**Kick-off: rubber-tracked electric chassis platform**

Nurseries, landscapers and small contractors keep asking us for a carrier that crosses wet ground where a wheeled truck sinks, without engine noise. We'll sell them a battery-driven flatbed on two rubber tracks, steered by radio or from a panel on the machine. Expect 60 a year at a middle price. Processes and suppliers are open.

What it must do:

- Carry 500 kg spread over a flat, unobstructed deck of at least 1.8 x 1.4 m, no higher than 700 mm.
- Fit within 2.5 m long and 1.8 m wide, panel included. Aim for 550 kg unladen, for the customers' trailers.
- Drive at 3 km/h, turn on the spot on grass fully loaded, and climb and hold on a 15 degree slope.
- Press on the ground with no more than 25 kPa on average when loaded, and clear 130 mm between the tracks.
- Run on 48 V with 4 kW of rated drive power. It should drive loaded for four hours on firm, level ground, and recharge within 12 hours from the 10 A chargers that customers own.
- Answer the radio at 150 m. A stop button, a lost signal or a plugged-in charger must cut the drives and set the brakes even if the control electronics fail.
- Put the panel's controls between 1.2 and 1.7 m above the ground for a standing operator. People will steady themselves on it, so allow for a 300 N push.
- Work outdoors in rain and mud, from 0 to 40 °C.

A dead machine must be towable, and a track must be changeable on site with hand tools. Customers repair these machines themselves, so wearing parts should be standard or easy to replace.

## Design

**Turning on the spot sets the drive**

I expect the machine to end up heavier than the 550 kg goal, so I size the drive for 1,130 kg loaded, or 11.1 kN. With tracks 1,360 mm apart and 1,200 mm of ground contact, a spot turn at a friction of 0.7 needs 0.7 x 11,085 x 1.2 / 4 / 1.36 = 1.7 kN at each track. Rolling resistance at 6 per cent adds 0.33 kN. The sprocket has 14 teeth of 72 mm pitch, a pitch radius of 160 mm, so it needs about 325 Nm. The 15 degree slope needs only 280 Nm.

Two 2 kW motors give 6.4 Nm each at 3,000 rpm. Through 60:1 at 92 per cent that is 353 Nm at 50 rpm, and 50 x 14 x 72 mm is 50 m a minute, or 3 km/h. A worm gearbox would be cheaper, but at about 70 per cent it gives 269 Nm and fails the turn. It also resists being driven backward, which rules out towing. I choose helical-hypoid boxes, with a spring-applied brake on each motor's tail. The brake holds 8 x 60 = 480 Nm against the slope's 230 Nm, and has a latching hand release for towing.

**A wide deck over narrow ground**

A deck between the tracks could be only 1,360 - 230 = 1,130 mm wide, so it goes over them: 2,000 x 1,600 mm, with its top at 605 mm. A 180 mm track would press with 11,085 / (2 x 1.2 x 0.18) = 25.7 kPa, just too much. The 230 mm track gives 20 kPa.

At 3 km/h I leave out suspension. Six pairs of 150 mm wheels a side share the load, on average about 0.9 kN a pair. Each pair straddles the track's guide horns on a shaft in two sealed 6205 bearings. The housings screw to pads 70 mm wide under an 80 x 60 x 4 beam, so that the load reaches the beam's side walls. One identical unit a side, inverted, carries the upper run.

The frame is sawn S235 tube and laser-cut plate, MAG welded in a jig, which needs no other special tooling at 60 a year. Cross members join the beams, and uprights and the drive plates carry three bearers. Four ribs and a stiffener leave no unsupported bay of the 3 mm deck wider than 230 mm. The deck is wider than the sheet, so a strip is butt welded on over a rib.

Wheels and idlers are sand cast in ductile iron and housings in grey iron: 1,680 wheels a year pay for a pattern. The housing's bore runs straight through, with circlips as shoulders, so both bearing seats are bored in one chucking.

**No third bearing to line up**

Each 35 mm C45 drive shaft runs in two self-aligning flange units, on plates tapped together after welding. The gearbox rides on the shaft's inboard end, and a 200 mm torque arm with a rubber bush stops it turning. Fixing the box to the frame would add a third bearing line that a welded frame can't hold true.

At their full 10 Nm the motors would put 10 x 60 x 0.92 = 552 Nm on gearboxes rated for 500. The drivers' current limit is therefore set to 65 A, which gives 8.4 Nm, or 464 Nm at the sprocket. I still size the shaft for 552 Nm, a track pull of 3.4 kN. Added in full to 1.7 kN of pretension in each strand, it loads the shaft with 6.8 kN, about 61 mm outside the outer bearing's centre. Bending is 99 MPa and torsion 66 MPa, together about 150 MPa, against a yield point of about 305 for C45. The shaft turns under this load, so its fatigue strength at the collar and the set screws must still be worked out before release. The outer bearing sees 9.6 kN from this. In reverse the torque arm's reaction, 2.8 kN at about 18 mm inboard of the inner bearing, adds 0.3 kN, which makes 9.9 kN against a static rating of about 15 kN.

The sprocket is a flat disc of 450 HB wear plate, screwed to a keyed hub. It comes off over the hub when worn.

**Changing a track in a field**

The idler's fork slides in a sleeve of the beam's own tube, and a standard M20 x 120 screw pushes on its tail. The screw isn't attached to the slide, so the sleeve takes the fork's prying and the screw isn't bent. From the nominal place the fork moves 50 mm back and 32 mm forward. Fully back I estimate 87 mm of slack, against 81 mm to pass the horns over the wheels.

**Heat, current and stops**

Both motor drivers together lose about 190 W at rated load. In the closed console, with some 0.8 m² of surface at 5.5 W/m²K, that means a rise of 43 K on a 40 °C day. They go under the deck instead, on a 3 mm aluminium plate beside the motors, which also keeps the phase leads short.

The battery is a 48 V, 100 Ah lithium iron phosphate pack, low between the tracks. Current runs through a 125 A fuse, then up a 42 mm conduit to the isolator and contactor in the console, and back down to the drivers. A thinner conduit carries signals and brake leads. Both follow the post down to a cable rail under the bearers, which takes the power leads forward.

A hard-wired chain feeds the contactor and brake coils. It passes through the receiver's stop relay, the charging socket's interlock, two stop buttons and the key switch. No mode bridges any of them. With the radio relay bridged for the joystick, a lost signal and the handset's stop button would do nothing, so the joystick works only with the handset switched on and in range.

The console is 1.5 mm sheet, cut, folded and TIG welded, in a tray tilted 24 degrees toward the deck. Its post stands 120 mm behind the rear rail, on an arm of the same tube and a stay below it. Close against the rail, console and conduit would leave only 1.7 m of the deck clear, against 1.8. From about 0.4 m up they overhang the last 0.18 m.

A 300 N push at 1,500 mm bends the 40 x 40 x 3 post to 58 MPa at the arm. Along the machine, arm and stay are 152 mm apart and take at most 300 x 1,070 / 152 = 2.1 kN, about 6 MPa. Sideways, the arm would see 275 Nm / 8,210 mm³ = 33 MPa in torsion even without the stay.

**Putting it together**

The frame is welded, tapped and painted first. Rollers and idlers are built on the bench and fitted. Bearing units, shafts, gearboxes, sprockets and motors follow, then the tracks with the idlers back. Drivers, battery, console and cables go in before the deck is screwed down with 17 M8 screws. The pack lifts out by its handles between the ribs, but only with the deck off. The deck weighs about 79 kg, so that is a job for a hoist. This layout keeps the battery low and the deck flat, but do the customers have a hoist? If not, the deck needs a hatch over the battery.

**Checked against the memo**

- Deck: met, 2.0 x 1.6 m at 605 mm. From about 0.4 m above it, the console and conduit leave a clear length of 1.82 m on the left, against 1.8.
- Payload: met for 500 kg spread out; the rear bearer, on supports 980 mm apart, then sees about 16 MPa. A compact load is the weak spot. On a 400 mm base over the middle of that bearer, a 2 mm wall like the other bearers' would see 4,905 / 2 x (490 - 100) / 3,470 = 276 MPa if the bearer works alone, above the steel's 235. The rear bearer therefore has a 4 mm wall, which brings this to 4,905 / 2 x 390 / 5,540 = 173 MPa for 3 kg more. Its neighbours help, but until a load test shows how much, such loads need spreading boards. With the same base at the deck's rear edge, its centre lies 705 mm behind the middle bearer, against the rear bearer's 545, which makes 173 x 705 / 545 = 224 MPa; so the boards stay until the load test.
- Size: met. The length is 2.34 m, or 2.38 m with the idlers fully forward, and the width 1.60 m.
- Mass: missed. My estimate is 630 kg against 550; strong drives, deck ribs and wide pads cost weight. Can the customers' trailers take 630 kg? If not, frame and deck must be lightened.
- Speed, supply and power: met, 3 km/h, 48 V and 2 x 2 kW.
- Turn and slope: met by calculation, 325 and 280 Nm against 353. On grippier ground, at a friction of 0.9, the turn takes 405 Nm and uses peak torque. The current limit of 65 A allows 464 Nm, which is enough for that and below the gearbox's 500 Nm rating.
- Ground pressure and clearance: met, 20 kPa and 150 mm.
- Driving time: to be tested. Rolling takes 665 N x 0.84 m/s = 559 W, about 740 W from the battery, so 4.8 kWh should last six hours.
- Charging: about 10 hours at 10 A; met.
- Radio: the receiver is rated for 200 m; to be tested on site.
- Stops: met by the wiring; a lost signal and the handset's stop button stop the machine in radio and joystick mode alike. Each contact is tested on blocks before delivery.
- Controls: height met, from about 1.35 to 1.55 m. The panel slopes toward the deck, so reach and view from the ground are to be tested.
- Push on the panel: met by calculation, 58 MPa in the post and less in its arm and stay, against the steel's 235.
- Rain, mud and temperature: bearings and drivers are sealed and the lid has a gasket; to be tested. Motors, brakes, battery, fuse holder and panel controls are specified without a protection class so far, and must get one.
- Towing: to be tested. The brakes release by hand and the gearboxes can be driven backward, but the frame has no towing eye, so a strap would have to go round it. An eye must be added to the frame.
- Track change: to be tested, as 6 mm of spare slack is little.
- Repair: met but for the battery; bearings, screws and drives are catalogue parts, and wheels and sprockets unscrew. Whether customers can change the battery depends on the hoist question.
- Price: not costed.

**Still open**

The trailer and hoist questions hold up the release, because the answers may change frame and deck. The drive shaft's fatigue strength, the towing eye and the missing protection classes must also be settled first. The model that follows has not been lightened, and has neither a hatch nor a towing eye.

design.py (build123d, millimetres) builds the pieces and their assembly, and ends with product, the parts list, where each made piece names the folder of its shop programs. Its other words: bodies: what moves as one, the first standing still; joins: how the copies of a body hold; joints: a tree, each at 0 in the pose drawn; stops: copies that meet at the end of a range; couples: gears, screws, belts and cables; followers: pushed along until they touch; rolls: how it runs on the floor; cables: drawn only; order: each copy with the way it comes from, and how far; show: about six seconds of the product at work; along: threaded on before the wire is fixed; carries: the load of its use; yearly: how many are made in a year; spec: the ratings, loads, sizes and flows of such a product; drives: what moves each axis; tools: tool points with their payload. Part 1 of 3:

FILE: design.py
"""Rubber-tracked electric flatbed carrier. +x runs from the idlers (front) to the console (rear); -y is its left side."""
import math
from itertools import pairwise

from build123d import *

LEFT, RIGHT = -1, 1
SIDES = (LEFT, RIGHT)

# Stock sections: width, height, wall (none for a flat bar)
BEAM = (80, 60, 4)
SLIDE = (70, 50, 3)
FRONT_MEMBER = (60, 60, 3)
MEMBER = (50, 50, 3)
RAIL = (40, 40, 2)
REAR_BEARER = (40, 40, 4)  # no upright stands under its middle
POST = (40, 40, 3)
STRUT = (25, 25, 2)
CROSSBAR = (50, 25, 2)
ANGLE = (30, 30, 3)
ROLLER_PAD, CARRIER_PAD = (70, 15, 0), (50, 25, 0)  # a road wheel's pad is wide enough to load the beam's side walls, not its thin floor
CLAMP_BAR, CABLE_RAIL = (30, 8, 0), (25, 6, 0)
TUBE, CAP_T = RAIL[0], 3

# Fasteners by thread size
PITCH = {3: 0.5, 4: 0.7, 5: 0.8, 6: 1, 8: 1.25, 10: 1.5, 12: 1.75, 20: 2.5}
CLEAR = {3: 3.2, 4: 4.5, 5: 5.5, 6: 6.6, 8: 9, 10: 11, 12: 13.5, 20: 21}
CLINCH = {4: (5.4, 7.9, 2), 5: (6.4, 8.7, 2), 6: (8.7, 11, 4)}  # shank, body, height
STANDOFF_D, STANDOFF_H = 4.2, 10
RIVET_NUT_D, RIVET_NUT_L = 11, 16

# Deck
DECK_L, DECK_W, DECK_Z, DECK_T = 2000, 1600, 605, 3
DECK_INSET, DECK_HOLE_D = 3, 10  # the sheet ends inside the frame and clear of the post; the welded frame is drilled to its holes
RAIL_Z = DECK_Z - DECK_T - TUBE / 2
BEARER_Z = RAIL_Z - TUBE
BEARER_X = (-620, 95, 640)
RAIL_X, RAIL_Y, RIB_Y = (DECK_L - TUBE) / 2, (DECK_W - TUBE) / 2, 270
DECK_SEAM = RIB_Y + 15  # the deck is wider than the sheet: a strip is butt welded on over a rib and ground flush
RIGHT_BOLTS = (-RAIL_X, -380, 120, 580, RAIL_X)
LEFT_BOLTS = (*RIGHT_BOLTS, -550, -210)
FRONT_BOLTS = (-RIB_Y, RIB_Y)
REAR_BOLTS = (*FRONT_BOLTS, -450)
DECK_BOLTS = [*[(x, -RAIL_Y) for x in LEFT_BOLTS], *[(x, RAIL_Y) for x in RIGHT_BOLTS], *[(-RAIL_X, y) for y in FRONT_BOLTS], *[(RAIL_X, y) for y in REAR_BOLTS]]

# Track 230 x 72 x 59
TRACK_Y, TRACK_W, TRACK_PITCH, TRACK_LINKS = 680, 230, 72, 59
BELT_T, BELT_EDGE, BELT_FLAT, LUG_H, HORN_H = 18, 12, 180, 18, 24
LUG_TOP = ((-20, 12), (20, 12), (20, 25), (11, 32), (31, 98), (9, 98), (-11, 32), (-20, 25))
LUG_FOOT = ((-27, 4), (27, 4), (27, 28), (20, 35), (44, 114), (4, 114), (-20, 35), (-27, 28))

# Road wheels and carrier rollers
WHEEL_D, WHEEL_W, WHEEL_RIM, WHEEL_WEB, WHEEL_RIBS = 150, 40, 6, 5, 4
WHEEL_STEP, WHEEL_BOSS_D, WHEEL_HUB_D, WHEEL_HUB_L = 3, 33, 50, 42
WHEEL_MID = WHEEL_STEP + WHEEL_W / 2
WHEEL_PITCH, WHEEL_Z = 240, LUG_H + BELT_T + WHEEL_D / 2
WHEEL_X = [-710 + k * WHEEL_PITCH for k in range(6)]
ROLLER_BEARING = (25, 52, 15, 33.6)  # 6205: bore, outside, width, over the inner ring
HOUSING_D, HOUSING_L, HOUSING_H, HOUSING_NECK = 68, 84, 54, 40
FOOT_L, FOOT_W, FOOT_T, FOOT_HOLES, SPOT_D = 124, 50, 12, 96, 22
CLIP_T, CLIP_GROOVE_W, CLIP_GROOVE_UP = 2, 2.15, 3  # DIN 472, bores of 52 and 62
PRESS, SLIP, DRAFT = 0.01, 0.02, 1.5
SHAFT_WAIST_D, SHAFT_SEAT_END, SHAFT_END = 30, 82, 102
NUT_THREAD, NUT_PITCH, NUT_RELIEF_D, RELIEF_W = 16, 1.5, 13.6, 3.15
CAP_NUT_D, CAP_NUT_AF, CAP_NUT_H, CAP_NUT_TAP, CAP_NUT_DEPTH, CAP_NUT_HEX = 50, 46, 26, 20.5, 23, 18

# Lower frame
BEAM_Z = WHEEL_Z + HOUSING_H + ROLLER_PAD[1] + BEAM[1] / 2
BEAM_TOP = BEAM_Z + BEAM[1] / 2
BEAM_FRONT, BEAM_REAR, BEAM_NOSE = -725, 590, 45  # the nose clears the idler when it is drawn back
CARRIER_X, CARRIER_Z = -45, BEAM_TOP + CARRIER_PAD[1] + HOUSING_H
MEMBER_X = (BEARER_X[1], BEAM_REAR - MEMBER[0] / 2)
MEMBER_Z, MEMBER_END = BEAM_TOP + MEMBER[1] / 2, TRACK_Y + BEAM[0] / 2 - 10
UPRIGHT_Y, BRACE_Y, CLEARANCE = 520, 410, 150
UPRIGHTS_Y = (-UPRIGHT_Y, UPRIGHT_Y, 0)
RIBS_Y = (-UPRIGHT_Y, -RIB_Y, RIB_Y, UPRIGHT_Y)  # with the deck's own stiffener in the middle, no bay is wider than 230
GUSSET, GUSSET_T, GUSSET_Y = ((0, 0), (50, 0), (50, 5), (5, 44), (0, 44)), 6, 20
BRACE_TOP_X, BRACE_FOOT_X = -968, BEARER_X[0] - FRONT_MEMBER[0] / 2

# Idler and tensioner
IDLER_X, IDLER_Z = -870, BEAM_TOP + BEAM[1] / 2
IDLER_D, IDLER_W, IDLER_RIM, IDLER_WEB, IDLER_HUB_D, IDLER_HUB_L, IDLER_GRIP = 200, 28, 11, 8, 80, 84, 18
IDLER_BEARING = (30, 62, 16, 40.4)  # 6206
BEARING_SEAT = {ROLLER_BEARING: ROLLER_BEARING[1] - PRESS, IDLER_BEARING: IDLER_BEARING[1] - 0.025}  # K7 where the outer ring stands, N7 where it turns
SPACER_D, SPACER_BORE, SHIM = 40, 30.4, (30, 42, 0.5)  # the shims are picked from 0.1 to 1 to fill the welded fork
FORK_GAP, ARM_T, ARM_H, ARM_L, ARM_RIM, ARM_POCKET, ARM_BOSS_D, POCKET_R = 100, 20, 60, 146, 7, 12, 54, 7.5
ARM_BORE, ARM_LEAD_IN, BRIDGE_T, BRIDGE_H = 30.2, 0.8, 20, 54
AXLE_L = FORK_GAP + 2 * ARM_T - 1
WASHER_D, WASHER_T, END_TAP_DEPTH, END_DRILL_DEPTH = 45, 6, 28, 34
SLIDE_BACK = 50  # gives 87 of slack, enough to pass the horns over idler and road wheels at once
SLEEVE_FRONT = IDLER_X + ARM_L + SLIDE_BACK + 2  # the mouth stands back so that the fork has this travel
SLEEVE_REAR, NUT_PLATE_T, THRUST_PLATE = -438, 20, (66, 46, 12)
SCREW_D, SCREW_L, SCREW_AF, SCREW_HEAD_H, LOCK_NUT_H = 20, 120, 30, 12.5, 18  # ISO 4017 and ISO 4032; its tip only pushes, so the sleeve takes the fork's prying
SLIDE_FORWARD = SCREW_L - SLIDE_BACK - NUT_PLATE_T - LOCK_NUT_H
THRUST_X = SLEEVE_REAR - SLIDE_BACK - THRUST_PLATE[2]

# Sprocket and drive; places across the vehicle are measured from its middle
SPROCKET_X, SPROCKET_Z, SPROCKET_TEETH = 800, 260, 14
SPROCKET_R, SPROCKET_T, TOOTH_H, TOOTH_FOOT, TOOTH_TIP = 150, 20, 13, 34, 16
HUB_D, HUB_L, HUB_FLANGE_D, HUB_FLANGE_T, HUB_PCD, HUB_SCREWS = 70, 65, 118, 20, 98, 6
HUB_BOLTS = [(HUB_PCD / 2 * math.cos((k + 0.5) * math.tau / HUB_SCREWS), HUB_PCD / 2 * math.sin((k + 0.5) * math.tau / HUB_SCREWS)) for k in range(HUB_SCREWS)]
HUB_Y = TRACK_Y - SPROCKET_T / 2 - HUB_FLANGE_T
COUNTERSINK_D, PILOT_PLAY = 22.4, 0.3  # ISO 10642 M10
DRIVE_D, DRIVE_COLLAR_D = 35, 39
KEY_W, KEY_H, KEY_SEAT, KEYWAY_TO, KEY_LENGTHS = 10, 8, 5, 20.8, (100, 63)  # DIN 6885 for a 35 shaft
PLATE_Y, OUTER_PLATE_Y, PLATE_T, SHAFT_HOLE_D = 490, 588, 12, 55
UNIT_SQUARE, UNIT_HOLES, UNIT_FLANGE, UNIT_RING = 117, 92, 16, (1.5, 44.5, 47)  # UCF207; its inner ring: from, to, across
UNIT_BOLTS = [(i * UNIT_HOLES / 2, j * UNIT_HOLES / 2) for i in SIDES for j in SIDES]
UNIT_HOLE_D, SET_SCREW_D, SET_SCREW_L, SET_SCREW_Z, SET_SCREW_ANGLES = 14, 8, 7, 38, (0, 120)
# The shaft runs in the two self-aligning units alone. The gearbox rides on its inboard end, and a torque arm with a rubber bush keeps it from turning.
GEAR_W, GEAR_HOLLOW_L, GEAR_CENTRES, GEAR_SPIGOT, GEAR_INPUT, GEAR_RATIO = 130, 140, 90, 110, 130, 60  # helical-hypoid gearbox size 090
GEAR_Y = PLATE_Y - UNIT_RING[1] - 0.5 - GEAR_HOLLOW_L / 2
GEAR_FACE_D, TORQUE_ARM_L, TORQUE_ARM_T, EYE_D, EYE_W = 160, 200, 6, 60, 25
BUSH_BORE, BUSH_SLEEVE_D, BUSH_D, BUSH_PROUD = 25, 36, 48, 3
PIN_D, PIN_SEAT_D, PIN_HOLE_D, PIN_SPIGOT = 35, BUSH_BORE - 0.1, 20, (19.6, 10)
PIN_SHOULDER, BUSH_L = PLATE_Y - GEAR_Y - GEAR_W / 2 - EYE_W - BUSH_PROUD, EYE_W + 2 * BUSH_PROUD
PIN_L = PIN_SHOULDER + BUSH_L - 1
END_GAP = 1  # the shaft ends short of the sprocket hub, which is clamped, and proud of the gearbox, whose bearings take no thrust from it
KEY_SEATS = (KEY_LENGTHS[0], KEY_LENGTHS[1] - END_GAP)
DRIVE_START = GEAR_Y - GEAR_HOLLOW_L / 2 - END_GAP
DRIVE_COLLAR = (OUTER_PLATE_Y + PLATE_T + UNIT_RING[1] - DRIVE_START, HUB_Y - DRIVE_START)
DRIVE_L = HUB_Y + HUB_L - END_GAP - DRIVE_START
MOTOR_FRAME, MOTOR_L, MOTOR_FLANGE, MOTOR_SPIGOT, MOTOR_SHAFT = 110, 220, 12, 95, 19
BRAKE_D, BRAKE_L, BRAKE_PCD, BRAKE_SHAFT = 104, 48, 90, 15
RELEASE_AT, RELEASE_L, BRAKE_LEAD_AT = 20, 130, 40  # the hand release's place along the brake and its reach, and the lead's place
WINDOW_PLAY = 0.5  # the plates are threaded on the rear cross member and hang on its top face
MEMBER_WINDOW = (MEMBER_X[1] - SPROCKET_X, MEMBER_Z - SPROCKET_Z - WINDOW_PLAY / 2)
TIE_X, TIE_Z = 870, 430
DRIVE_PLATE = ((-280, -35, 10), (-120, -100, 30), (100, -100, 20), (100, 205, 10), (-125, 262), (-195, 262), (-280, 45, 10))
PLATE_WINDOW = ((-225, 70, 15), (-45, 70, 20), (-45, 195, 20), (-165, 222, 20))
BEARING_PLATE = ((-280, -35, 10), (-70, -68, 30), (68, -68, 15), (68, 68, 15), (-70, 68, 30), (-280, 45, 10))

# Battery
BATTERY, BATTERY_X = (450, 480, 240), -335
HANDLE_Y, HANDLE_L, HANDLE_H, HANDLE_BAR = 200, 150, 55, 16
PAN_T, PAN_R, PAN_W, PAN_H = 2, 2.5, 492, 45
PAN_Z, PAN_X, PAN_L = CLEARANCE + TUBE, (BEARER_X[0] + BEARER_X[1]) / 2, BEARER_X[1] - BEARER_X[0] + 20
ROD_Y, ROD_SPAN, ROD_L = 150, 470, 280
FUSE_X, FUSE_HOLES = -20, 130
NOTCH_W = TUBE + 6  # where a plate passes a middle upright or hanger

# The motor drivers lie in the open air beside their motors, on an aluminium plate that spreads their heat
DRIVER_PLATE = (MEMBER_X[1] - MEMBER_X[0] + MEMBER[0], 560, 3)
DRIVER_PLATE_X, DRIVER_PLATE_Z = sum(MEMBER_X) / 2, BEAM_TOP + MEMBER[1]
DRIVER_Z, PLATE_SCREW_Y = DRIVER_PLATE_Z + DRIVER_PLATE[2], 230
PLATE_SCREWS = [(x, j * PLATE_SCREW_Y) for x in MEMBER_X for j in SIDES]
DRIVERS_AT, DRIVER_HOLES = [(300, s * 120) for s in SIDES], [(i * 60, j * 68) for i in SIDES for j in SIDES]
DRIVER_FEET = [(x + i, y + j) for x, y in DRIVERS_AT for i, j in DRIVER_HOLES]

# Console; in its own frame x runs up the slope and z stands on the tray
POST_GAP = 120  # behind the deck's frame, so that console and conduit leave 1.8 m of the deck clear
POST_X, POST_Y, POST_TOP, TILT = DECK_L / 2 + POST_GAP + POST[0] / 2, -365, 1255, 24
STRUT_REACH = 265
TRAY_L, TRAY_W, CROSSBAR_L = 450, 640, 620
BOX_L, BOX_W, BOX_H, BOX_BACK, BOX_LIP = 440, 520, 180, 228, 14
OPENING_L, OPENING_W = 410, 474
SHEET_T, SHEET_R = 1.5, 1.5
LID_L, LID_W, LID_H = 426, 490, 16
GASKET_W, GASKET_T, GASKET_SQUEEZE = 10, 6, 2
LID_Z = BOX_H + GASKET_T - GASKET_SQUEEZE + LID_H
LID_SCREW_Y, LID_SCREW_Z = (190, 150), 162  # front and rear pair differ, so that the lid goes on one way only
LID_STANDOFF = (7.1, 15)
BRACKET_W, BRACKET_H, BRACKET_FOOT, BRACKET_SLOT = 420, 45, 16, 8
BRACKET_X = BOX_L / 2 - LID_STANDOFF[1] - 1.5
BOX_SCREWS = [(i * 205, j * 200) for i in SIDES for j in SIDES]
PORT_Y, PORT_Z, PORT_D = (-165, -55, 55, 165), 68, 40.5
FLOOR_PORT, FLOOR_PORT_D = (-62, 95), 37.5  # for a Pg29 thread
PANEL_D = 22.5
JOYSTICK_AT, METER_AT, SELECTORS_AT, BUTTON_AT, KEY_AT = (0, 160), (90, 160), ((0, 70), (0, -15)), (0, -100), (0, -185)
LID_HOLES = (JOYSTICK_AT, METER_AT, *SELECTORS_AT, BUTTON_AT, KEY_AT)
ISOLATOR_AT = (95, 125)
STOP_Y, CHARGE_Y, ANTENNA_Y, REAR_FITTINGS_Z = -60, -170, 120, 125
SIDE_STOP_AT = (-100, 145)  # on the right wall beside the joystick, in sight from the deck; the rear one serves a walking operator
CONTACTOR_AT, MINUS_AT, CONVERTER_AT, RECEIVER_AT, FUSE_BLOCK_AT = (-75, -70), (-150, -30), (130, -170), (-150, 180), (130, -104)
M5_FEET = [*[(CONTACTOR_AT[0], CONTACTOR_AT[1] + j * 32) for j in SIDES], *[(MINUS_AT[0], MINUS_AT[1] + j * 22) for j in SIDES]]
M4_FEET = [*[(CONVERTER_AT[0] + i * 45, CONVERTER_AT[1]) for i in SIDES], *[(RECEIVER_AT[0], RECEIVER_AT[1] + j * 42) for j in SIDES], *[(FUSE_BLOCK_AT[0] + i * 38, FUSE_BLOCK_AT[1]) for i in SIDES]]
FEET_T = 4
BOARD_AT, BOARD = (-105, -175), (150, 100, 1.6)
BOARD_HOLES = [(i * 70, j * 45) for i in (-1, 0, 1) for j in SIDES]
BOARD_SOCKETS = {"supply": (-55, 40), "key": (-35, 40), "stop": (-15, 40), "contactor": (15, 40), "left brake": (35, 40), "right brake": (55, 40),
                 "side stop": (-66, 27), "charger": (-66, 14), "radio stop": (-66, 1),
                 "left driver": (-56, -41), "right driver": (-37, -41), "receiver": (-18, -41), "joystick": (17, -41), "mode": (32, -41), "speed": (45, -41), "enable": (58, -41)}
HANDSET, HANDSET_AT = (85, 140, 42), (290, 665)

CONSOLE = Pos(POST_X, POST_Y, POST_TOP) * Rot(0, -TILT, 0) * Pos(0, 0, CROSSBAR[1] + ANGLE[2])

# Cable rail under the bearers, and the ties on it and on them (bearer, y)
BEARER_UNDER, CABLE_RAIL_X, CABLE_RAIL_Y = BEARER_Z - TUBE / 2, (BEARER_X[1] - TUBE / 2, 760), -310
CONDUIT_END, CONDUIT_Z, CONDUIT_TIE_X = 700, BEARER_UNDER - CABLE_RAIL[1] - 21, 725
RAIL_TIES, BEARER_TIES, LEAD_D, RETURN_D = (480, 260), ((2, -120), (2, 50), (2, 220), (1, -130)), 10, 5

# Conduits: diameter, bore, bend radius, and the corners of their way from the console to under the deck
POWER_CONDUIT = (42, 36, 52, [*[(CONSOLE * Pos(-BOX_L / 2 - out, PORT_Y[2], PORT_Z)).position for out in (5, 105)], (POST_X - 48, -335, 1000), (POST_X - 44, -335, 800), (POST_X + 25, -320, 685), (POST_X + 25, -320, CONDUIT_Z), (CONDUIT_END, -320, CONDUIT_Z)])
SIGNAL_CONDUIT = (34.5, 29, 50, [*[(CONSOLE * Pos(*FLOOR_PORT, -out)).position for out in (5, 85)], (POST_X + 60, -280, 1080), (POST_X + 60, -280, CONDUIT_Z), (CONDUIT_END, -280, CONDUIT_Z)])
TIE_BAND, TIE_BAND_Z = (4.8, 1.3), 660

# Sawn lengths: section, length, and the (mitre, bevel) of the first and of the second cut
SQUARE = (0, 0)
BRACE_RUN, BRACE_DROP = BRACE_FOOT_X - BRACE_TOP_X, RAIL_Z - TUBE / 2 - IDLER_Z
BRACE_ANGLE = round(math.degrees(math.atan2(BRACE_DROP, BRACE_RUN)), 1)
STRUT_MITRE = round(math.degrees(math.atan(math.tan(math.radians(TILT)) * math.sqrt(2))), 1)
CUTS = {
    "Track beam": (BEAM, BEAM_REAR - BEAM_FRONT, (0, BEAM_NOSE), SQUARE),
    "Guide sleeve": (BEAM, SLEEVE_REAR - SLEEVE_FRONT, SQUARE, SQUARE),
    "Slide tube": (SLIDE, THRUST_X - IDLER_X - ARM_L, SQUARE, SQUARE),
    "Front cross member": (FRONT_MEMBER, 2 * TRACK_Y - BEAM[0], SQUARE, SQUARE),
    "Cross member": (MEMBER, 2 * MEMBER_END, SQUARE, SQUARE),
    "Front upright": (RAIL, BEARER_Z - TUBE / 2 - BEAM_TOP - FRONT_MEMBER[1], SQUARE, SQUARE),
    "Middle upright": (RAIL, BEARER_Z - TUBE / 2 - BEAM_TOP - MEMBER[1], SQUARE, SQUARE),
    "Hanger": (RAIL, BEAM_TOP - PAN_Z, SQUARE, SQUARE),
    "Battery rail": (RAIL, 2 * UPRIGHT_Y + TUBE + 20, SQUARE, SQUARE),
    "Bearer": (RAIL, DECK_W - 2 * CAP_T, SQUARE, SQUARE),
    "Rear bearer": (REAR_BEARER, DECK_W - 2 * CAP_T, SQUARE, SQUARE),
    "Left deck rail": (RAIL, DECK_L - 2 * CAP_T, SQUARE, SQUARE),
    "Right deck rail": (RAIL, DECK_L - 2 * CAP_T, SQUARE, SQUARE),
    "Front deck rail": (RAIL, DECK_W - 2 * TUBE, SQUARE, SQUARE),
    "Rear deck rail": (RAIL, DECK_W - 2 * TUBE, SQUARE, SQUARE),
    "Deck rib": (RAIL, DECK_L - 2 * TUBE, SQUARE, SQUARE),
    "Deck stiffener": (RAIL, DECK_L - 2 * TUBE - 20, SQUARE, SQUARE),
    "Front brace": (RAIL, BRACE_RUN / math.cos(math.radians(BRACE_ANGLE)), (0, 90 - BRACE_ANGLE), (0, -BRACE_ANGLE)),
    "Drive tie": (RAIL, 2 * PLATE_Y, SQUARE, SQUARE),
    "Post stay": (RAIL, DECK_L / 2 + POST_GAP - TIE_X - TUBE / 2, SQUARE, SQUARE),
    "Post arm": (POST, POST_GAP, SQUARE, SQUARE),
    "Post": (POST, POST_TOP - TIE_Z + TUBE / 2 + 10, SQUARE, (0, -TILT)),
    "Left strut": (STRUT, STRUT_REACH * math.sqrt(2), (0, 45), (STRUT_MITRE, -45)),
    "Right strut": (STRUT, STRUT_REACH * math.sqrt(2), (0, 45), (-STRUT_MITRE, -45)),
    "Crossbar": (CROSSBAR, CROSSBAR_L, SQUARE, SQUARE),
    "Tray long angle": (ANGLE, TRAY_W, (45, 0), (-45, 0)),
    "Tray short angle": (ANGLE, TRAY_L, (45, 0), (-45, 0)),
    "Roller pad": (ROLLER_PAD, FOOT_L, SQUARE, SQUARE),
    "Carrier pad": (CARRIER_PAD, FOOT_L, SQUARE, SQUARE),
    "Cable rail": (CABLE_RAIL, CABLE_RAIL_X[1] - CABLE_RAIL_X[0], SQUARE, SQUARE),
    "Clamp bar": (CLAMP_BAR, ROD_SPAN + 30, SQUARE, SQUARE),
}
# Holes from the top of a sawn length: their places (x, y), diameter and depth
DRILLED = {
    **{name: ([(CUTS[name][1] / 2 + s, 0) for s in bolts], RIVET_NUT_D, TUBE / 2) for name, bolts in (("Left deck rail", LEFT_BOLTS), ("Right deck rail", RIGHT_BOLTS), ("Front deck rail", FRONT_BOLTS), ("Rear deck rail", REAR_BOLTS))},
    **{name: ([((FOOT_L + s * FOOT_HOLES) / 2, 0) for s in SIDES], 12, CUTS[name][0][1]) for name in ("Roller pad", "Carrier pad")},
    "Cross member": ([(MEMBER_END + s * PLATE_SCREW_Y, 0) for s in SIDES], RIVET_NUT_D, MEMBER[1] / 2),
    "Clamp bar": ([((CUTS["Clamp bar"][1] + s * ROD_SPAN) / 2, 0) for s in SIDES], CLEAR[8], CLAMP_BAR[1]),
    "Tray long angle": ([(TRAY_W / 2 + y, TRAY_L / 2 - x) for x, y in BOX_SCREWS if x > 0], CLEAR[6], ANGLE[1]),
}
BASE = (Align.CENTER, Align.CENTER, Align.MIN)
TOP = (Align.CENTER, Align.CENTER, Align.MAX)


# ---------------------------------------------------------------- shared features

def outline(corners):
    """A polygon; a third number rounds that corner."""
    with BuildSketch() as shape:
        Polygon(*[c[:2] for c in corners], align=None)
        for c in corners:
            if len(c) > 2:
                fillet(shape.vertices().sort_by_distance((*c[:2], 0))[0], c[2])
    return shape.sketch


def turned(corners):
    """A body of revolution about z, from its half section (radius, z)."""
    with BuildPart() as body:
        revolve(Plane.XZ * outline(corners), Axis.Z)
    return body.part


def ring(bore, across, z0, z1, edge=0.5):
    """A sleeve with broken edges."""
    a, b = bore / 2, across / 2
    return turned([(a + edge, z0), (b - edge, z0), (b, z0 + edge), (b, z1 - edge), (b - edge, z1), (a + edge, z1), (a, z1 - edge), (a, z0 + edge)])


def stepped(*steps, start=0):
    """A solid of cylinders (diameter, up to z), one after the other."""
    corners, z = [(0, start)], start
    for d, to in steps:
        corners += [(d / 2, z), (d / 2, to)]
        z = to
    return turned([*corners, (0, z)])


def sawn(name):
    """A length of stock along x, with its two saw cuts and its holes."""
    (w, h, wall), length, first, second = CUTS[name]
    with BuildPart() as bar:
        with BuildSketch(Plane.YZ.offset(-2 * w)):
            if "angle" in name:
                Polygon((0, 0), (w, 0), (w, wall), (wall, wall), (wall, h), (0, h), align=None)
            elif wall:
                RectangleRounded(w, h, 2 * wall)
                RectangleRounded(w - 2 * wall, h - 2 * wall, wall, mode=Mode.SUBTRACT)
            else:
                Rectangle(w, h)
        extrude(amount=length + 4 * w)
        for x, cut, keep in ((0, first, Keep.TOP), (length, second, Keep.BOTTOM)):
            split(bisect_by=Plane((x, 0, 0), z_dir=(1, *(-math.tan(math.radians(a)) for a in cut))), keep=keep)
        if name in DRILLED:
            places, d, depth = DRILLED[name]
            with Locations(*[(x, y, h / 2) for x, y in places]):
                Cylinder(d / 2, depth, align=TOP, mode=Mode.SUBTRACT)
    return bar.part


def plate(w, h, t, corner, hole=0):
    with BuildPart() as flat:
        with BuildSketch():
            RectangleRounded(w, h, corner)
            if hole:
                Circle(hole / 2, mode=Mode.SUBTRACT)
        extrude(amount=t)
    return flat.part


def folded(middle, t, radius):
    """The section of a bent sheet, from the corners of its middle line."""
    with BuildSketch() as section:
        with BuildLine():
            FilletPolyline(*middle, radius=radius + t / 2)
        trace(line_width=t)
    return section.sketch.clean()


def stations(corners, radius):
    """(point, heading) along a line of rounded corners: its ends, the start and end of each bend, and the middle of the sharper ones."""
    corners = [Vector(c) for c in corners]
    headings = [(b - a).normalized() for a, b in pairwise(corners)]
    out = [(corners[0], headings[0])]
    for corner, (u, v) in zip(corners[1:], pairwise(headings)):
        half = math.radians(u.get_angle(v)) / 2
        leg = radius * math.tan(half)
        out += [(corner - u * leg, u), *[(corner + (v - u).normalized() * radius * (1 / math.cos(half) - 1), (u + v).normalized())] * (half > 0.3), (corner + v * leg, v)]
    return [*out, (corners[-1], headings[-1])]


def clip_grooves(bearing, length):
    """Where the two circlip grooves of a through bore lie: (from, to) along it."""
    seat = length / 2 - bearing[2]
    return [(-seat, -seat + CLIP_GROOVE_W), (seat - CLIP_GROOVE_W, seat)]


def bearing_bore(bearing, length):
    """A through bore for two bearings, with lead-ins and a circlip groove behind each."""
    r, end = BEARING_SEAT[bearing] / 2, length / 2
    deep = (bearing[1] + CLIP_GROOVE_UP) / 2
    grooves = [c for a, b in clip_grooves(bearing, length) for c in ((r, a), (deep, a), (deep, b), (r, b))]
    return turned([(0, -end), (r + 1, -end), (r, 1 - end), *grooves, (r, end - 1), (r + 1, end), (0, end)])


def end_hole():
    """An M12 hole in a shaft's end at z = 0, going down."""
    return turned([(0, 0), (6.5, 0), (6, -0.5), (6, -END_TAP_DEPTH), (5.1, -END_TAP_DEPTH), (5.1, -END_DRILL_DEPTH), (0, -END_DRILL_DEPTH - 1.9)])


# ---------------------------------------------------------------- welded frame

def make_track_beam():
    return sawn("Track beam")


def make_guide_sleeve():
    return sawn("Guide sleeve")


def make_front_cross_member():
    return sawn("Front cross member")


def make_cross_member():
    return sawn("Cross member")


def make_front_upright():
    return sawn("Front upright")


def make_middle_upright():
    return sawn("Middle upright")


def make_hanger():
    return sawn("Hanger")


def make_battery_rail():
    return sawn("Battery rail")


def make_bearer():
    return sawn("Bearer")


def make_rear_bearer():
    return sawn("Rear bearer")


def make_left_deck_rail():
    return sawn("Left deck rail")


def make_right_deck_rail():
    return sawn("Right deck rail")


def make_front_deck_rail():
    return sawn("Front deck rail")


def make_rear_deck_rail():
    return sawn("Rear deck rail")


def make_deck_rib():
    return sawn("Deck rib")


def make_deck_stiffener():
    """Stitch welded under the deck's middle. It lies on the bearers, and leaves the battery's way free when the deck is lifted."""
    return sawn("Deck stiffener")


def make_front_brace():
    return sawn("Front brace")


def make_drive_tie():
    return sawn("Drive tie")


def make_cable_rail():
    return sawn("Cable rail")


def make_post_stay():
    return sawn("Post stay")


def make_post_arm():
    return sawn("Post arm")


def make_post():
    return sawn("Post")


def make_left_strut():
    return sawn("Left strut")


def make_right_strut():
    return sawn("Right strut")


def make_crossbar():
    return sawn("Crossbar")


def make_tray_long_angle():
    return sawn("Tray long angle")


def make_tray_short_angle():
    return sawn("Tray short angle")


def make_roller_pad():
    return sawn("Roller pad")


def make_carrier_pad():
    return sawn("Carrier pad")


def make_rail_cap():
    return plate(TUBE - 1, TUBE - 1, CAP_T, 4)


def make_member_cap():
    return plate(MEMBER[0] - 2, MEMBER[1] - 2, CAP_T, 5)


def make_crossbar_cap():
    return plate(CROSSBAR[0] - 2, CROSSBAR[1] - 2, CAP_T, 3)


def make_nose_cap():
    return plate(BEAM[0] - 4, BEAM[1] + 18, CAP_T, 6)


def make_tail_cap():
    return plate(BEAM[0] - 4, BEAM[1] - 4, CAP_T, 6)


def make_member_gusset():
    with BuildPart() as gusset:
        extrude(outline(GUSSET), amount=GUSSET_T)
    return gusset.part


def make_nut_plate():
    """Shuts the sleeve's rear end, and is the tension screw's nut."""
    return plate(BEAM[0] - 4, BEAM[1] - 4, NUT_PLATE_T, 6, SCREW_D)


def unit_plate(corners):
    """A plate that hangs on the rear cross member and carries a bearing unit. Its origin is on the sprocket's axis."""
    with BuildPart() as part:
        with BuildSketch():
            add(outline(corners))
            Circle(SHAFT_HOLE_D / 2, mode=Mode.SUBTRACT)
            with Locations(MEMBER_WINDOW):
                RectangleRounded(MEMBER[0] + WINDOW_PLAY, MEMBER[1] + WINDOW_PLAY, 2 * MEMBER[2], mode=Mode.SUBTRACT)
        extrude(amount=PLATE_T)
        with Locations(*UNIT_BOLTS):  # tapped in line in both plates after welding
            Hole(12 / 2)
    return part.part


def make_drive_plate():
    with BuildPart() as part:
        add(unit_plate(DRIVE_PLATE))
        extrude(outline(PLATE_WINDOW), amount=PLATE_T, mode=Mode.SUBTRACT)
        with Locations((0, TORQUE_ARM_L)):
            Hole(PIN_HOLE_D / 2)
    return part.part


def make_bearing_plate():
    return unit_plate(BEARING_PLATE)


def make_torque_pin():
    """Welded into the drive plate, whose inner face is z = 0. The torque arm's bush is clamped against its shoulder."""
    spigot, root, r, seat = PIN_SPIGOT[0] / 2, -PIN_SPIGOT[1], PIN_D / 2, PIN_SEAT_D / 2
    with BuildPart() as pin:
        add(turned([(0, root), (spigot - 1, root), (spigot, root + 1), (spigot, 0), (r, 0), (r, PIN_SHOULDER), (seat, PIN_SHOULDER), (seat, PIN_L - 1), (seat - 1, PIN_L), (0, PIN_L)]))
        with Locations((0, 0, PIN_L)):
            add(end_hole(), mode=Mode.SUBTRACT)
    return pin.part


def make_driver_plate():
    with BuildPart() as part:
        add(plate(*DRIVER_PLATE, 10))
        with BuildSketch():
            with Locations((-DRIVER_PLATE[0] / 2, 0)):
                RectangleRounded(2 * MEMBER[0], NOTCH_W, 3)
        extrude(amount=DRIVER_PLATE[2], mode=Mode.SUBTRACT)
        for places, d in ((PLATE_SCREWS, DECK_HOLE_D), (DRIVER_FEET, CLINCH[5][0])):
            with Locations(*[(x - DRIVER_PLATE_X, y) for x, y in places]):
                Hole(d / 2)
    return part.part


PAN_SECTION = [((PAN_T - PAN_W) / 2, PAN_H), ((PAN_T - PAN_W) / 2, PAN_T / 2), ((PAN_W - PAN_T) / 2, PAN_T / 2), ((PAN_W - PAN_T) / 2, PAN_H)]
RODS = [(BATTERY_X + i * ROD_SPAN / 2, j * ROD_Y) for j in SIDES for i in SIDES]
PAN_HOLES = [*[(x - PAN_X, y, CLEAR[8]) for x, y in RODS], *[(FUSE_X - PAN_X, j * FUSE_HOLES / 2, CLINCH[5][0]) for j in SIDES], *[(i * 300, i * 80, 12) for i in SIDES]]  # rods, fuse holder, drains
PAN_NOTCH = (-PAN_L / 2, 0), (2 * (BEARER_X[0] + NOTCH_W / 2 - PAN_X + PAN_L / 2), NOTCH_W, 3)


def make_battery_pan():
    with BuildPart() as pan:
        extrude(Plane.YZ * folded(PAN_SECTION, PAN_T, PAN_R), amount=PAN_L / 2, both=True)
        for x, y, d in PAN_HOLES:
            with Locations((x, y)):
                Hole(d / 2)
        with BuildSketch():
            with Locations(PAN_NOTCH[0]):
                RectangleRounded(*PAN_NOTCH[1])
        extrude(amount=PAN_T, mode=Mode.SUBTRACT)
    return pan.part


def make_clamp_bar():
    return sawn("Clamp bar")


def deck_sheet(side):
    """The deck on that side of its seam."""
    end, edge = DECK_L / 2 - DECK_INSET, side * (DECK_W / 2 - DECK_INSET)
    with BuildPart() as deck:
        with BuildSketch():
            add(outline([(-end, DECK_SEAM), (-end, edge, 4), (end, edge, 4), (end, DECK_SEAM)][::-side]))
        extrude(amount=DECK_T)
        with Locations(*[(x, y) for x, y in DECK_BOLTS if side * (y - DECK_SEAM) > 0]):
            Hole(DECK_HOLE_D / 2)
    return deck.part


def make_deck_plate():
    return deck_sheet(LEFT)


def make_deck_strip():
    return deck_sheet(RIGHT)


# ---------------------------------------------------------------- rollers

def wheel_casting(stock):
    """The road wheel as cast, parted through its web, with that much stock on tread, rim and hub ends."""
    r, hub, inner = WHEEL_D / 2 + stock, WHEEL_HUB_D / 2, WHEEL_D / 2 - WHEEL_RIM
    low, high = WHEEL_MID - WHEEL_WEB / 2, WHEEL_MID + WHEEL_WEB / 2
    z0, z1 = WHEEL_STEP - stock, WHEEL_STEP + WHEEL_W + stock
    with BuildPart() as casting:
        add(turned([(0, -stock), (hub - 1.5, -stock), (hub, low, 4), (inner - 1, low, 4), (inner, z0), (r, z0), (r + 0.8, WHEEL_MID), (r, z1),
                    (inner, z1), (inner - 1, high, 4), (hub + 1, high, 4), (hub, WHEEL_HUB_L + stock), (0, WHEEL_HUB_L + stock)]))
        flank = [(9, WHEEL_MID), (9, high - 0.2), (3.6, high, 3), (2.6, high + 9, 2)]
        rib = outline([*flank, *[(-c[0], *c[1:]) for c in flank[::-1]]])
        for k in range(WHEEL_RIBS // 2):
            extrude(Rot(0, 0, k * 360 / WHEEL_RIBS) * (Plane.YZ * rib), amount=inner + 2, both=True)
    return casting.part


def make_road_wheel():
    r, bore, z1 = WHEEL_D / 2, ROLLER_BEARING[0] / 2, WHEEL_STEP + WHEEL_W
    with BuildPart() as wheel:
        add(wheel_casting(0))
        add(turned([(bore + 0.5, 0), (WHEEL_BOSS_D / 2, 0), (WHEEL_BOSS_D / 2, WHEEL_STEP), (r - 1, WHEEL_STEP), (r, WHEEL_STEP + 1), (r, z1 - 1), (r - 1, z1),
                    (bore + 0.5, z1), (bore + 0.5, WHEEL_HUB_L), (bore, WHEEL_HUB_L - 0.5), (bore, 0.5)]), mode=Mode.INTERSECT)
    return wheel.part


def housing_casting(stock):
    """The roller housing as cast, parted across its bore, with that much stock on the barrel's ends and the foot."""
    under, sole, neck = HOUSING_H - FOOT_T - 1.5, HOUSING_H + stock, HOUSING_NECK / 2
    with BuildPart() as casting:
        half = [(neck, 12), (neck, under, 4), (FOOT_L / 2, under, 3), (FOOT_L / 2, sole + 1)]
        extrude(outline([*half, *[(-c[0], *c[1:]) for c in half[::-1]]]), amount=FOOT_W / 2, both=True, taper=DRAFT)
        end = HOUSING_L / 2 + stock
        add(turned([(0, -end), (HOUSING_D / 2 - 1.2, -end), (HOUSING_D / 2, 0), (HOUSING_D / 2 - 1.2, end), (0, end)]))
        fillet(casting.edges(Select.NEW), 3)
    return casting.part


def make_roller_housing():
    with BuildPart() as housing:
        add(housing_casting(0))
        split(bisect_by=Plane.XZ.offset(-HOUSING_H), keep=Keep.TOP)
        add(bearing_bore(ROLLER_BEARING, HOUSING_L), mode=Mode.SUBTRACT)
        with Locations(Plane.XZ.offset(FOOT_T - HOUSING_H)):
            with GridLocations(FOOT_HOLES, 0, 2, 1):
                Cylinder(SPOT_D / 2, 10, align=BASE, mode=Mode.SUBTRACT)
                Cylinder(CLEAR[12] / 2, FOOT_T + 1, align=TOP, mode=Mode.SUBTRACT)
    return housing.part


SHAFT_SHOULDER, SHAFT_BEARING_END = HOUSING_L / 2 - ROLLER_BEARING[2], HOUSING_L / 2 - 0.5


def make_roller_shaft():
    seat, slip, thread, relief = (ROLLER_BEARING[0] + PRESS) / 2, (ROLLER_BEARING[0] - SLIP) / 2, NUT_THREAD / 2, NUT_RELIEF_D / 2
    half = [(SHAFT_WAIST_D / 2, SHAFT_SHOULDER), (seat, SHAFT_SHOULDER), (seat, SHAFT_BEARING_END), (slip, SHAFT_BEARING_END), (slip, SHAFT_SEAT_END - 1), (slip - 1, SHAFT_SEAT_END), (relief, SHAFT_SEAT_END),
            (relief, SHAFT_SEAT_END + RELIEF_W), (thread, SHAFT_SEAT_END + RELIEF_W), (thread, SHAFT_END - 1.5), (thread - 1.5, SHAFT_END), (0, SHAFT_END)]
    return turned([*[(r, -z) for r, z in half[::-1]], *half])


def make_cap_nut():
    """Clamps wheel and bearing to the shaft, and turns with them. It is fitted with thread locker."""
    r, thread = CAP_NUT_D / 2, NUT_THREAD / 2
    core = thread - NUT_PITCH / 2
    with BuildPart() as nut:
        add(turned([(thread + 0.5, 0), (r - 0.5, 0), (r, 0.5), (r, CAP_NUT_H - 3), (r - 3, CAP_NUT_H), (0, CAP_NUT_H), (0, CAP_NUT_DEPTH), (core, CAP_NUT_DEPTH), (core, CAP_NUT_TAP), (thread, CAP_NUT_TAP), (thread, 0.5)]))
        with BuildSketch(Plane.XY.offset(CAP_NUT_H)):
            Circle(r + 5)
            RegularPolygon(CAP_NUT_AF / 2, 6, major_radius=False, mode=Mode.SUBTRACT)
        extrude(amount=-CAP_NUT_HEX, mode=Mode.SUBTRACT)
    return nut.part


# ---------------------------------------------------------------- idler and tensioner

def idler_casting(stock):
    """The idler as cast, parted through its web, with that much stock on tread and hub ends."""
    r, inner, hub, end = IDLER_D / 2 + stock, IDLER_D / 2 - IDLER_RIM, IDLER_HUB_D / 2 + 1.5, IDLER_HUB_L / 2 + stock
    half = [(r, IDLER_W / 2), (inner, IDLER_W / 2, 2), (inner - 1, IDLER_WEB / 2, 5), (hub + 1.5, IDLER_WEB / 2, 6), (hub, end), (0, end)]
    return turned([*[(c[0], -c[1], *c[2:]) for c in half[::-1]], (r + 0.6, 0), *half])


def make_idler():
    r, end, hub = IDLER_D / 2, IDLER_HUB_L / 2, IDLER_HUB_D / 2
    half = [(r, IDLER_W / 2 - 2), (r - 3, IDLER_W / 2 + 1), (hub + 10, IDLER_W / 2 + 1), (hub + 10, end - IDLER_GRIP), (hub, end - IDLER_GRIP), (hub, end - 1), (hub - 1, end), (0, end)]
    with BuildPart() as idler:
        add(idler_casting(2))
        add(turned([*[(a, -z) for a, z in half[::-1]], *half]), mode=Mode.INTERSECT)
        add(bearing_bore(IDLER_BEARING, IDLER_HUB_L), mode=Mode.SUBTRACT)
    return idler.part


def make_idler_axle():
    r, end = (IDLER_BEARING[0] - SLIP) / 2, AXLE_L / 2
    with BuildPart() as axle:
        Cylinder(r, AXLE_L)
        chamfer(axle.edges().filter_by(GeomType.CIRCLE), 1)
        with Locations(Pos(0, 0, end), Pos(0, 0, -end) * Rot(180, 0, 0)):
            add(end_hole(), mode=Mode.SUBTRACT)
    return axle.part


INNER_SPACER_L, OUTER_SPACER_L = IDLER_HUB_L - 2 * IDLER_BEARING[2], (FORK_GAP - IDLER_HUB_L) / 2 - SHIM[2]


def make_inner_spacer():
    return ring(SPACER_BORE, SPACER_D, 0, INNER_SPACER_L)


def make_outer_spacer():
    return ring(SPACER_BORE, SPACER_D, 0, OUTER_SPACER_L)


def make_end_washer():
    with BuildPart() as washer:
        Cylinder(WASHER_D / 2, WASHER_T, align=BASE)
        Hole(CLEAR[12] / 2)
    return washer.part


POCKET_X = (ARM_BOSS_D / 2, ARM_L - 10)


def make_fork_arm():
    with BuildPart() as arm:
        with BuildSketch():
            Circle(ARM_H / 2)
            Rectangle(ARM_L, ARM_H, align=(Align.MIN, Align.CENTER))
        extrude(amount=ARM_T)
        with BuildSketch(Plane.XY.offset(ARM_T)):
            with Locations((sum(POCKET_X) / 2, 0)):
                RectangleRounded(POCKET_X[1] - POCKET_X[0], ARM_H - 2 * ARM_RIM, POCKET_R)
        extrude(amount=-ARM_POCKET, mode=Mode.SUBTRACT)
        with Locations((0, 0, ARM_T)):
            CounterSinkHole(ARM_BORE / 2, ARM_BORE / 2 + ARM_LEAD_IN, counter_sink_angle=90)
    return arm.part


def make_fork_bridge():
    return plate(FORK_GAP, BRIDGE_H, BRIDGE_T, 2)


def make_slide_tube():
    return sawn("Slide tube")


def make_thrust_plate():
    """Shuts the slide's tail; the tension screw's tip bears on its middle."""
    return plate(*THRUST_PLATE, 5)


# ---------------------------------------------------------------- sprocket and its shaft

def make_sprocket():
    foot = math.sqrt(SPROCKET_R ** 2 - TOOTH_FOOT ** 2 / 4)
    with BuildPart() as sprocket:
        with BuildSketch():
            Circle(SPROCKET_R)
            with PolarLocations(0, SPROCKET_TEETH):
                add(outline([(foot, -TOOTH_FOOT / 2), (SPROCKET_R + TOOTH_H, -TOOTH_TIP / 2, 5), (SPROCKET_R + TOOTH_H, TOOTH_TIP / 2, 5), (foot, TOOTH_FOOT / 2)]))
        extrude(amount=SPROCKET_T)
        with Locations((0, 0, SPROCKET_T)):
            Hole((HUB_D + PILOT_PLAY) / 2)
            with Locations(*HUB_BOLTS):
                CounterSinkHole(CLEAR[10] / 2, COUNTERSINK_D / 2, counter_sink_angle=90)
    return sprocket.part


def make_sprocket_hub():
    bore, pilot, flange = DRIVE_D / 2, (HUB_D - 2 * SLIP) / 2, HUB_FLANGE_D / 2
    with BuildPart() as hub:
        add(turned([(bore + 0.5, 0), (flange - 1, 0), (flange, 1), (flange, HUB_FLANGE_T - 1), (flange - 1, HUB_FLANGE_T), (pilot, HUB_FLANGE_T), (pilot, HUB_L - 1), (pilot - 1, HUB_L), (bore + 0.5, HUB_L), (bore, HUB_L - 0.5), (bore, 0.5)]))
        Box(KEYWAY_TO, KEY_W, HUB_L, align=(Align.MIN, Align.CENTER, Align.MIN), mode=Mode.SUBTRACT)
        with Locations(*HUB_BOLTS):
            Hole(10 / 2)
    return hub.part


def make_drive_shaft():
    """z = 0 is its inboard end. The keyseats are open at the ends, where the washers shut the keys in."""
    r, collar = (DRIVE_D - SLIP) / 2, DRIVE_COLLAR_D / 2
    with BuildPart() as shaft:
        add(turned([(0, 0), (r - 1, 0), (r, 1), (r, DRIVE_COLLAR[0]), (collar, DRIVE_COLLAR[0]), (collar, DRIVE_COLLAR[1]), (r, DRIVE_COLLAR[1]), (r, DRIVE_L - 1), (r - 1, DRIVE_L), (0, DRIVE_L)]))
        with BuildSketch(Plane.YZ.offset(DRIVE_D / 2 - KEY_SEAT)):
            for end, length in zip((0, DRIVE_L), KEY_SEATS):
                with Locations((0, end)):
                    SlotOverall(2 * length, KEY_W, rotation=90)
        extrude(amount=KEY_H, mode=Mode.SUBTRACT)
        with Locations(Pos(0, 0, DRIVE_L), Rot(180, 0, 0)):
            add(end_hole(), mode=Mode.SUBTRACT)
    return shaft.part


# ---------------------------------------------------------------- console

WALL_X = (BOX_L - SHEET_T) / 2
RIM_Z = BOX_H - SHEET_T
BOX_SECTION = [(-WALL_X, RIM_Z), (-WALL_X, SHEET_T / 2), (WALL_X, SHEET_T / 2), (WALL_X, BOX_BACK - SHEET_T / 2), (BOX_L / 2 + BOX_LIP, BOX_BACK - SHEET_T / 2)]
FLOOR_HOLES = [*[(*p, CLINCH[6][0]) for p in BOX_SCREWS], *[(*p, CLINCH[5][0]) for p in M5_FEET], *[(*p, CLINCH[4][0]) for p in M4_FEET],
               *[(BOARD_AT[0] + x, BOARD_AT[1] + y, STANDOFF_D) for x, y in BOARD_HOLES], (*FLOOR_PORT, FLOOR_PORT_D)]
FRONT_HOLES = [*[(y, PORT_Z, PORT_D) for y in PORT_Y], *[(j * LID_SCREW_Y[0], LID_SCREW_Z, LID_STANDOFF[0]) for j in SIDES]]
REAR_HOLES = [*[(y, REAR_FITTINGS_Z, PANEL_D) for y in (STOP_Y, CHARGE_Y, ANTENNA_Y)], *[(j * LID_SCREW_Y[1], LID_SCREW_Z, LID_STANDOFF[0]) for j in SIDES]]
SIDE_L = BOX_L - 2 * SHEET_T


def make_console_body():
    with BuildPart() as body:
        extrude(Plane.XZ * folded(BOX_SECTION, SHEET_T, SHEET_R), amount=BOX_W / 2, both=True)
        for face, holes in ((Plane.XY, FLOOR_HOLES), (Plane.YZ.offset(-WALL_X), FRONT_HOLES), (Plane.YZ.offset(WALL_X), REAR_HOLES)):
            with BuildSketch(face):
                for a, b, d in holes:
                    with Locations((a, b)):
                        Circle(d / 2)
            extrude(amount=SHEET_T + 0.1, both=True, mode=Mode.SUBTRACT)
    return body.part


def console_side(holes):
    """A flat wall between front and rear; its foot follows their bends."""
    with BuildPart() as side:
        with BuildSketch():
            add(outline([(-SIDE_L / 2, SHEET_T, SHEET_R), (SIDE_L / 2, SHEET_T, SHEET_R), (SIDE_L / 2, RIM_Z), (-SIDE_L / 2, RIM_Z)]))
            for at in holes:
                with Locations(at):
                    Circle(PANEL_D / 2, mode=Mode.SUBTRACT)
        extrude(amount=SHEET_T)
    return side.part


def make_console_left_side():
    return console_side([ISOLATOR_AT])


def make_console_right_side():
    return console_side([SIDE_STOP_AT])


def make_console_rim():
    """Lies on front and sides, butts against the rear wall, and carries the gasket."""
    with BuildPart() as rim:
        with BuildSketch():
            with Locations((-SHEET_T / 2, 0)):
                Rectangle(BOX_L - SHEET_T, BOX_W)
            RectangleRounded(OPENING_L, OPENING_W, 3, mode=Mode.SUBTRACT)
        extrude(amount=SHEET_T)
    return rim.part


def make_console_lid():
    """A shallow pan, its top at z = 0, whose skirts press into the gasket."""
    x, y, bend, mid = (LID_L - SHEET_T) / 2, (LID_W - SHEET_T) / 2, SHEET_T + SHEET_R, -SHEET_T / 2
    with BuildPart() as lid:  # its four corners are TIG welded shut, but drawn open as they leave the brake
        extrude(Plane.YZ * folded([(-y, -LID_H), (-y, mid), (y, mid), (y, -LID_H)], SHEET_T, SHEET_R), amount=LID_L / 2 - bend, both=True)
        extrude(Plane.XZ * folded([(-x, -LID_H), (-x, mid), (x, mid), (x, -LID_H)], SHEET_T, SHEET_R), amount=LID_W / 2 - bend, both=True)
        with Locations(*LID_HOLES):
            Hole(PANEL_D / 2)
    return lid.part


SLOT_DEPTH = LID_Z - SHEET_T - LID_SCREW_Z - (CLEAR[5] - 5) / 2

def lid_bracket(slot_y):
    """Hangs under the lid, inside the gasket. The tips of the lid screws pin it down by its slots."""
    mid = -SHEET_T / 2
    with BuildPart() as bracket:
        extrude(Plane.XZ * folded([(-BRACKET_FOOT, mid), (mid, mid), (mid, -BRACKET_H)], SHEET_T, SHEET_R), amount=BRACKET_W / 2, both=True)
        with BuildSketch(Plane.YZ):
            with Locations(*[(j * slot_y, -SLOT_DEPTH) for j in SIDES]):
                SlotOverall(BRACKET_SLOT, CLEAR[5])
        extrude(amount=-SHEET_T, mode=Mode.SUBTRACT)
    return bracket.part


def make_lid_bracket():
    return lid_bracket(LID_SCREW_Y[0])


def make_rear_lid_bracket():
    return lid_bracket(LID_SCREW_Y[1])


def make_lid_gasket():
    with BuildPart() as gasket:
        with BuildSketch():
            RectangleRounded(LID_L - SHEET_T + GASKET_W, LID_W - SHEET_T + GASKET_W, 4)
            RectangleRounded(LID_L - SHEET_T - GASKET_W, LID_W - SHEET_T - GASKET_W, 2, mode=Mode.SUBTRACT)
        extrude(amount=GASKET_T)
    return gasket.part


def make_control_board():
    with BuildPart() as board:
        add(plate(*BOARD, 3))
        with Locations(*BOARD_HOLES):
            Hole(CLEAR[3] / 2)
    return board.part


# ---------------------------------------------------------------- bought: track

def track_runs():
    """The track's inner face, as (centre, radius, heading on arrival, heading on leaving, free run after) for each wheel that turns it."""
    wheels = [(WHEEL_X[0], WHEEL_Z, WHEEL_D / 2), (WHEEL_X[-1], WHEEL_Z, WHEEL_D / 2), (SPROCKET_X, SPROCKET_Z, SPROCKET_R), (CARRIER_X, CARRIER_Z, WHEEL_D / 2), (IDLER_X, IDLER_Z, IDLER_D / 2)]
    spans = []
    for (x0, z0, r0), (x1, z1, r1) in zip(wheels, wheels[1:] + wheels[:1]):
        apart = math.hypot(x1 - x0, z1 - z0)
        spans.append((math.atan2(z1 - z0, x1 - x0) - math.asin((r1 - r0) / apart), math.sqrt(apart ** 2 - (r1 - r0) ** 2)))
    return [(Vector(x, 0, z), r, spans[k - 1][0], spans[k - 1][0] + (spans[k][0] - spans[k - 1][0]) % math.tau, spans[k][1]) for k, (x, z, r) in enumerate(wheels)]


def on_wheel(centre, r, heading):
    """A place on the track's inner face: x along the track, z outward."""
    out = Vector(math.sin(heading), 0, -math.cos(heading))
    return Plane(centre + out * r, x_dir=(math.cos(heading), 0, math.sin(heading)), z_dir=out).location


def track_link(k):
    """The place k pitches along the cords from the sprocket's rearmost tooth."""
    cord, runs = SPROCKET_TEETH * TRACK_PITCH / math.tau - SPROCKET_R, track_runs()
    runs = runs[2:] + runs[:2]
    loop = sum((r + cord) * (b - a) + run for _, r, a, b, run in runs)
    s = (k * loop / TRACK_LINKS + (SPROCKET_R + cord) * (math.pi / 2 - runs[0][2])) % loop
    for centre, r, a, b, run in runs:
        if s <= (r + cord) * (b - a):
            return on_wheel(centre, r, a + s / (r + cord))
        s -= (r + cord) * (b - a)
        if s <= run:
            return on_wheel(centre, r, b) * Pos(s, 0, 0)
        s -= run


def block(foot, z0, top, z1):
    with BuildPart() as lump:
        loft([Pos(0, 0, z0) * outline(foot), Pos(0, 0, z1) * outline(top)], ruled=True)
    return lump.part


def make_track():
    """Belt with steel cores and cords, staggered lugs outside, guide horns and tooth pockets inside."""
    strip = lambda length, y0, y1: [(-length / 2, y0), (length / 2, y0), (length / 2, y1), (-length / 2, y1)]
    lug, horn = block(LUG_FOOT, BELT_T - 9, LUG_TOP, BELT_T + LUG_H), block(strip(36, 17, 39), 4, strip(16, 20, 31), -HORN_H)
    pocket = block(strip(52, -13, 13), -4, strip(26, -12, 12), TOOTH_H + 2)
    w, flat = TRACK_W / 2, BELT_FLAT / 2
    section = outline([(-flat, 0), (flat, 0), (w, BELT_T - BELT_EDGE), (w, BELT_T), (-w, BELT_T), (-w, BELT_T - BELT_EDGE)])
    with BuildPart() as track:
        for centre, r, a, b, run in track_runs():
            revolve(on_wheel(centre, r, a) * (Plane.YZ * section), Axis(centre, (0, -1, 0)), math.degrees(b - a))
            extrude(on_wheel(centre, r, b) * (Plane.YZ * section), run, dir=(math.cos(b), 0, math.sin(b)))
        cores, gaps = ([track_link(k + shift) for k in range(TRACK_LINKS)] for shift in (0.5, 0))
        add([*[p * lug for p in cores], *[p * lug.mirror(Plane.XZ) for p in gaps], *[p * h for p in cores for h in (horn, horn.mirror(Plane.XZ))]])
        add([p * pocket for p in gaps], mode=Mode.SUBTRACT)
        split(bisect_by=Plane.XY)
    return track.part


# ---------------------------------------------------------------- bought: bearings and drive units

def inner_ring(bearing):
    return ring(bearing[0], bearing[3], 0, bearing[2], 0.3)


def outer_ring(bearing):
    """With its balls and seals."""
    a, b, w = bearing[3] / 2 + 0.05, bearing[1] / 2, bearing[2]
    return turned([(a, 0.3), (b - 4, 0.3), (b - 4, 0), (b - 0.5, 0), (b, 0.5), (b, w - 0.5), (b - 0.5, w), (b - 4, w), (b - 4, w - 0.3), (a, w - 0.3)])


def circlip(bore):
    with BuildPart() as clip:
        with BuildSketch():
            Circle((bore + CLIP_GROOVE_UP) / 2)
            with Locations((1, 0)):
                Circle(bore / 2 - 2.5, mode=Mode.SUBTRACT)
            with Locations(*[(bore / 2 - 4, j * 8) for j in SIDES]):
                Circle(3.2)
                Circle(1.25, mode=Mode.SUBTRACT)
            Rectangle(bore, 10, align=(Align.MIN, Align.CENTER), mode=Mode.SUBTRACT)
        extrude(amount=CLIP_T)
    return clip.part


def parallel_key(w, h, length):
    """Along z from 0, standing on x = 0."""
    with BuildPart() as key:
        with BuildSketch(Plane.YZ):
            with Locations((0, length / 2)):
                SlotOverall(length, w, rotation=90)
        extrude(amount=h)
    return key.part


def make_bearing_unit():
    with BuildPart() as unit:
        add(plate(UNIT_SQUARE, UNIT_SQUARE, UNIT_FLANGE, 12))
        add(turned([(0, UNIT_FLANGE), (48, UNIT_FLANGE), (45, 34, 4), (36, 34), (36, 30), (0, 30)]))
        Hole(UNIT_RING[2] / 2 + 0.05)
        with Locations(*UNIT_BOLTS):
            Hole(UNIT_HOLE_D / 2)
    return unit.part


SET_SCREWS = [Rot(0, 0, angle) * Pos((DRIVE_D - SLIP) / 2 + SET_SCREW_L, 0, SET_SCREW_Z) * Rot(0, 90, 0) for angle in SET_SCREW_ANGLES]


def make_unit_ring():
    with BuildPart() as insert:
        add(ring(DRIVE_D, UNIT_RING[2], *UNIT_RING[:2]))
        with Locations(*SET_SCREWS):
            Cylinder(SET_SCREW_D / 2, 2 * SET_SCREW_L, align=TOP, mode=Mode.SUBTRACT)
    return insert.part


INPUT_LINE = Plane((-GEAR_INPUT, 0, GEAR_CENTRES), x_dir=(0, 0, 1), z_dir=(-1, 0, 0))  # the motor's flange face; z runs into the motor
GEAR_TAP_DEPTH, INPUT_FLANGE_T = 20, 14
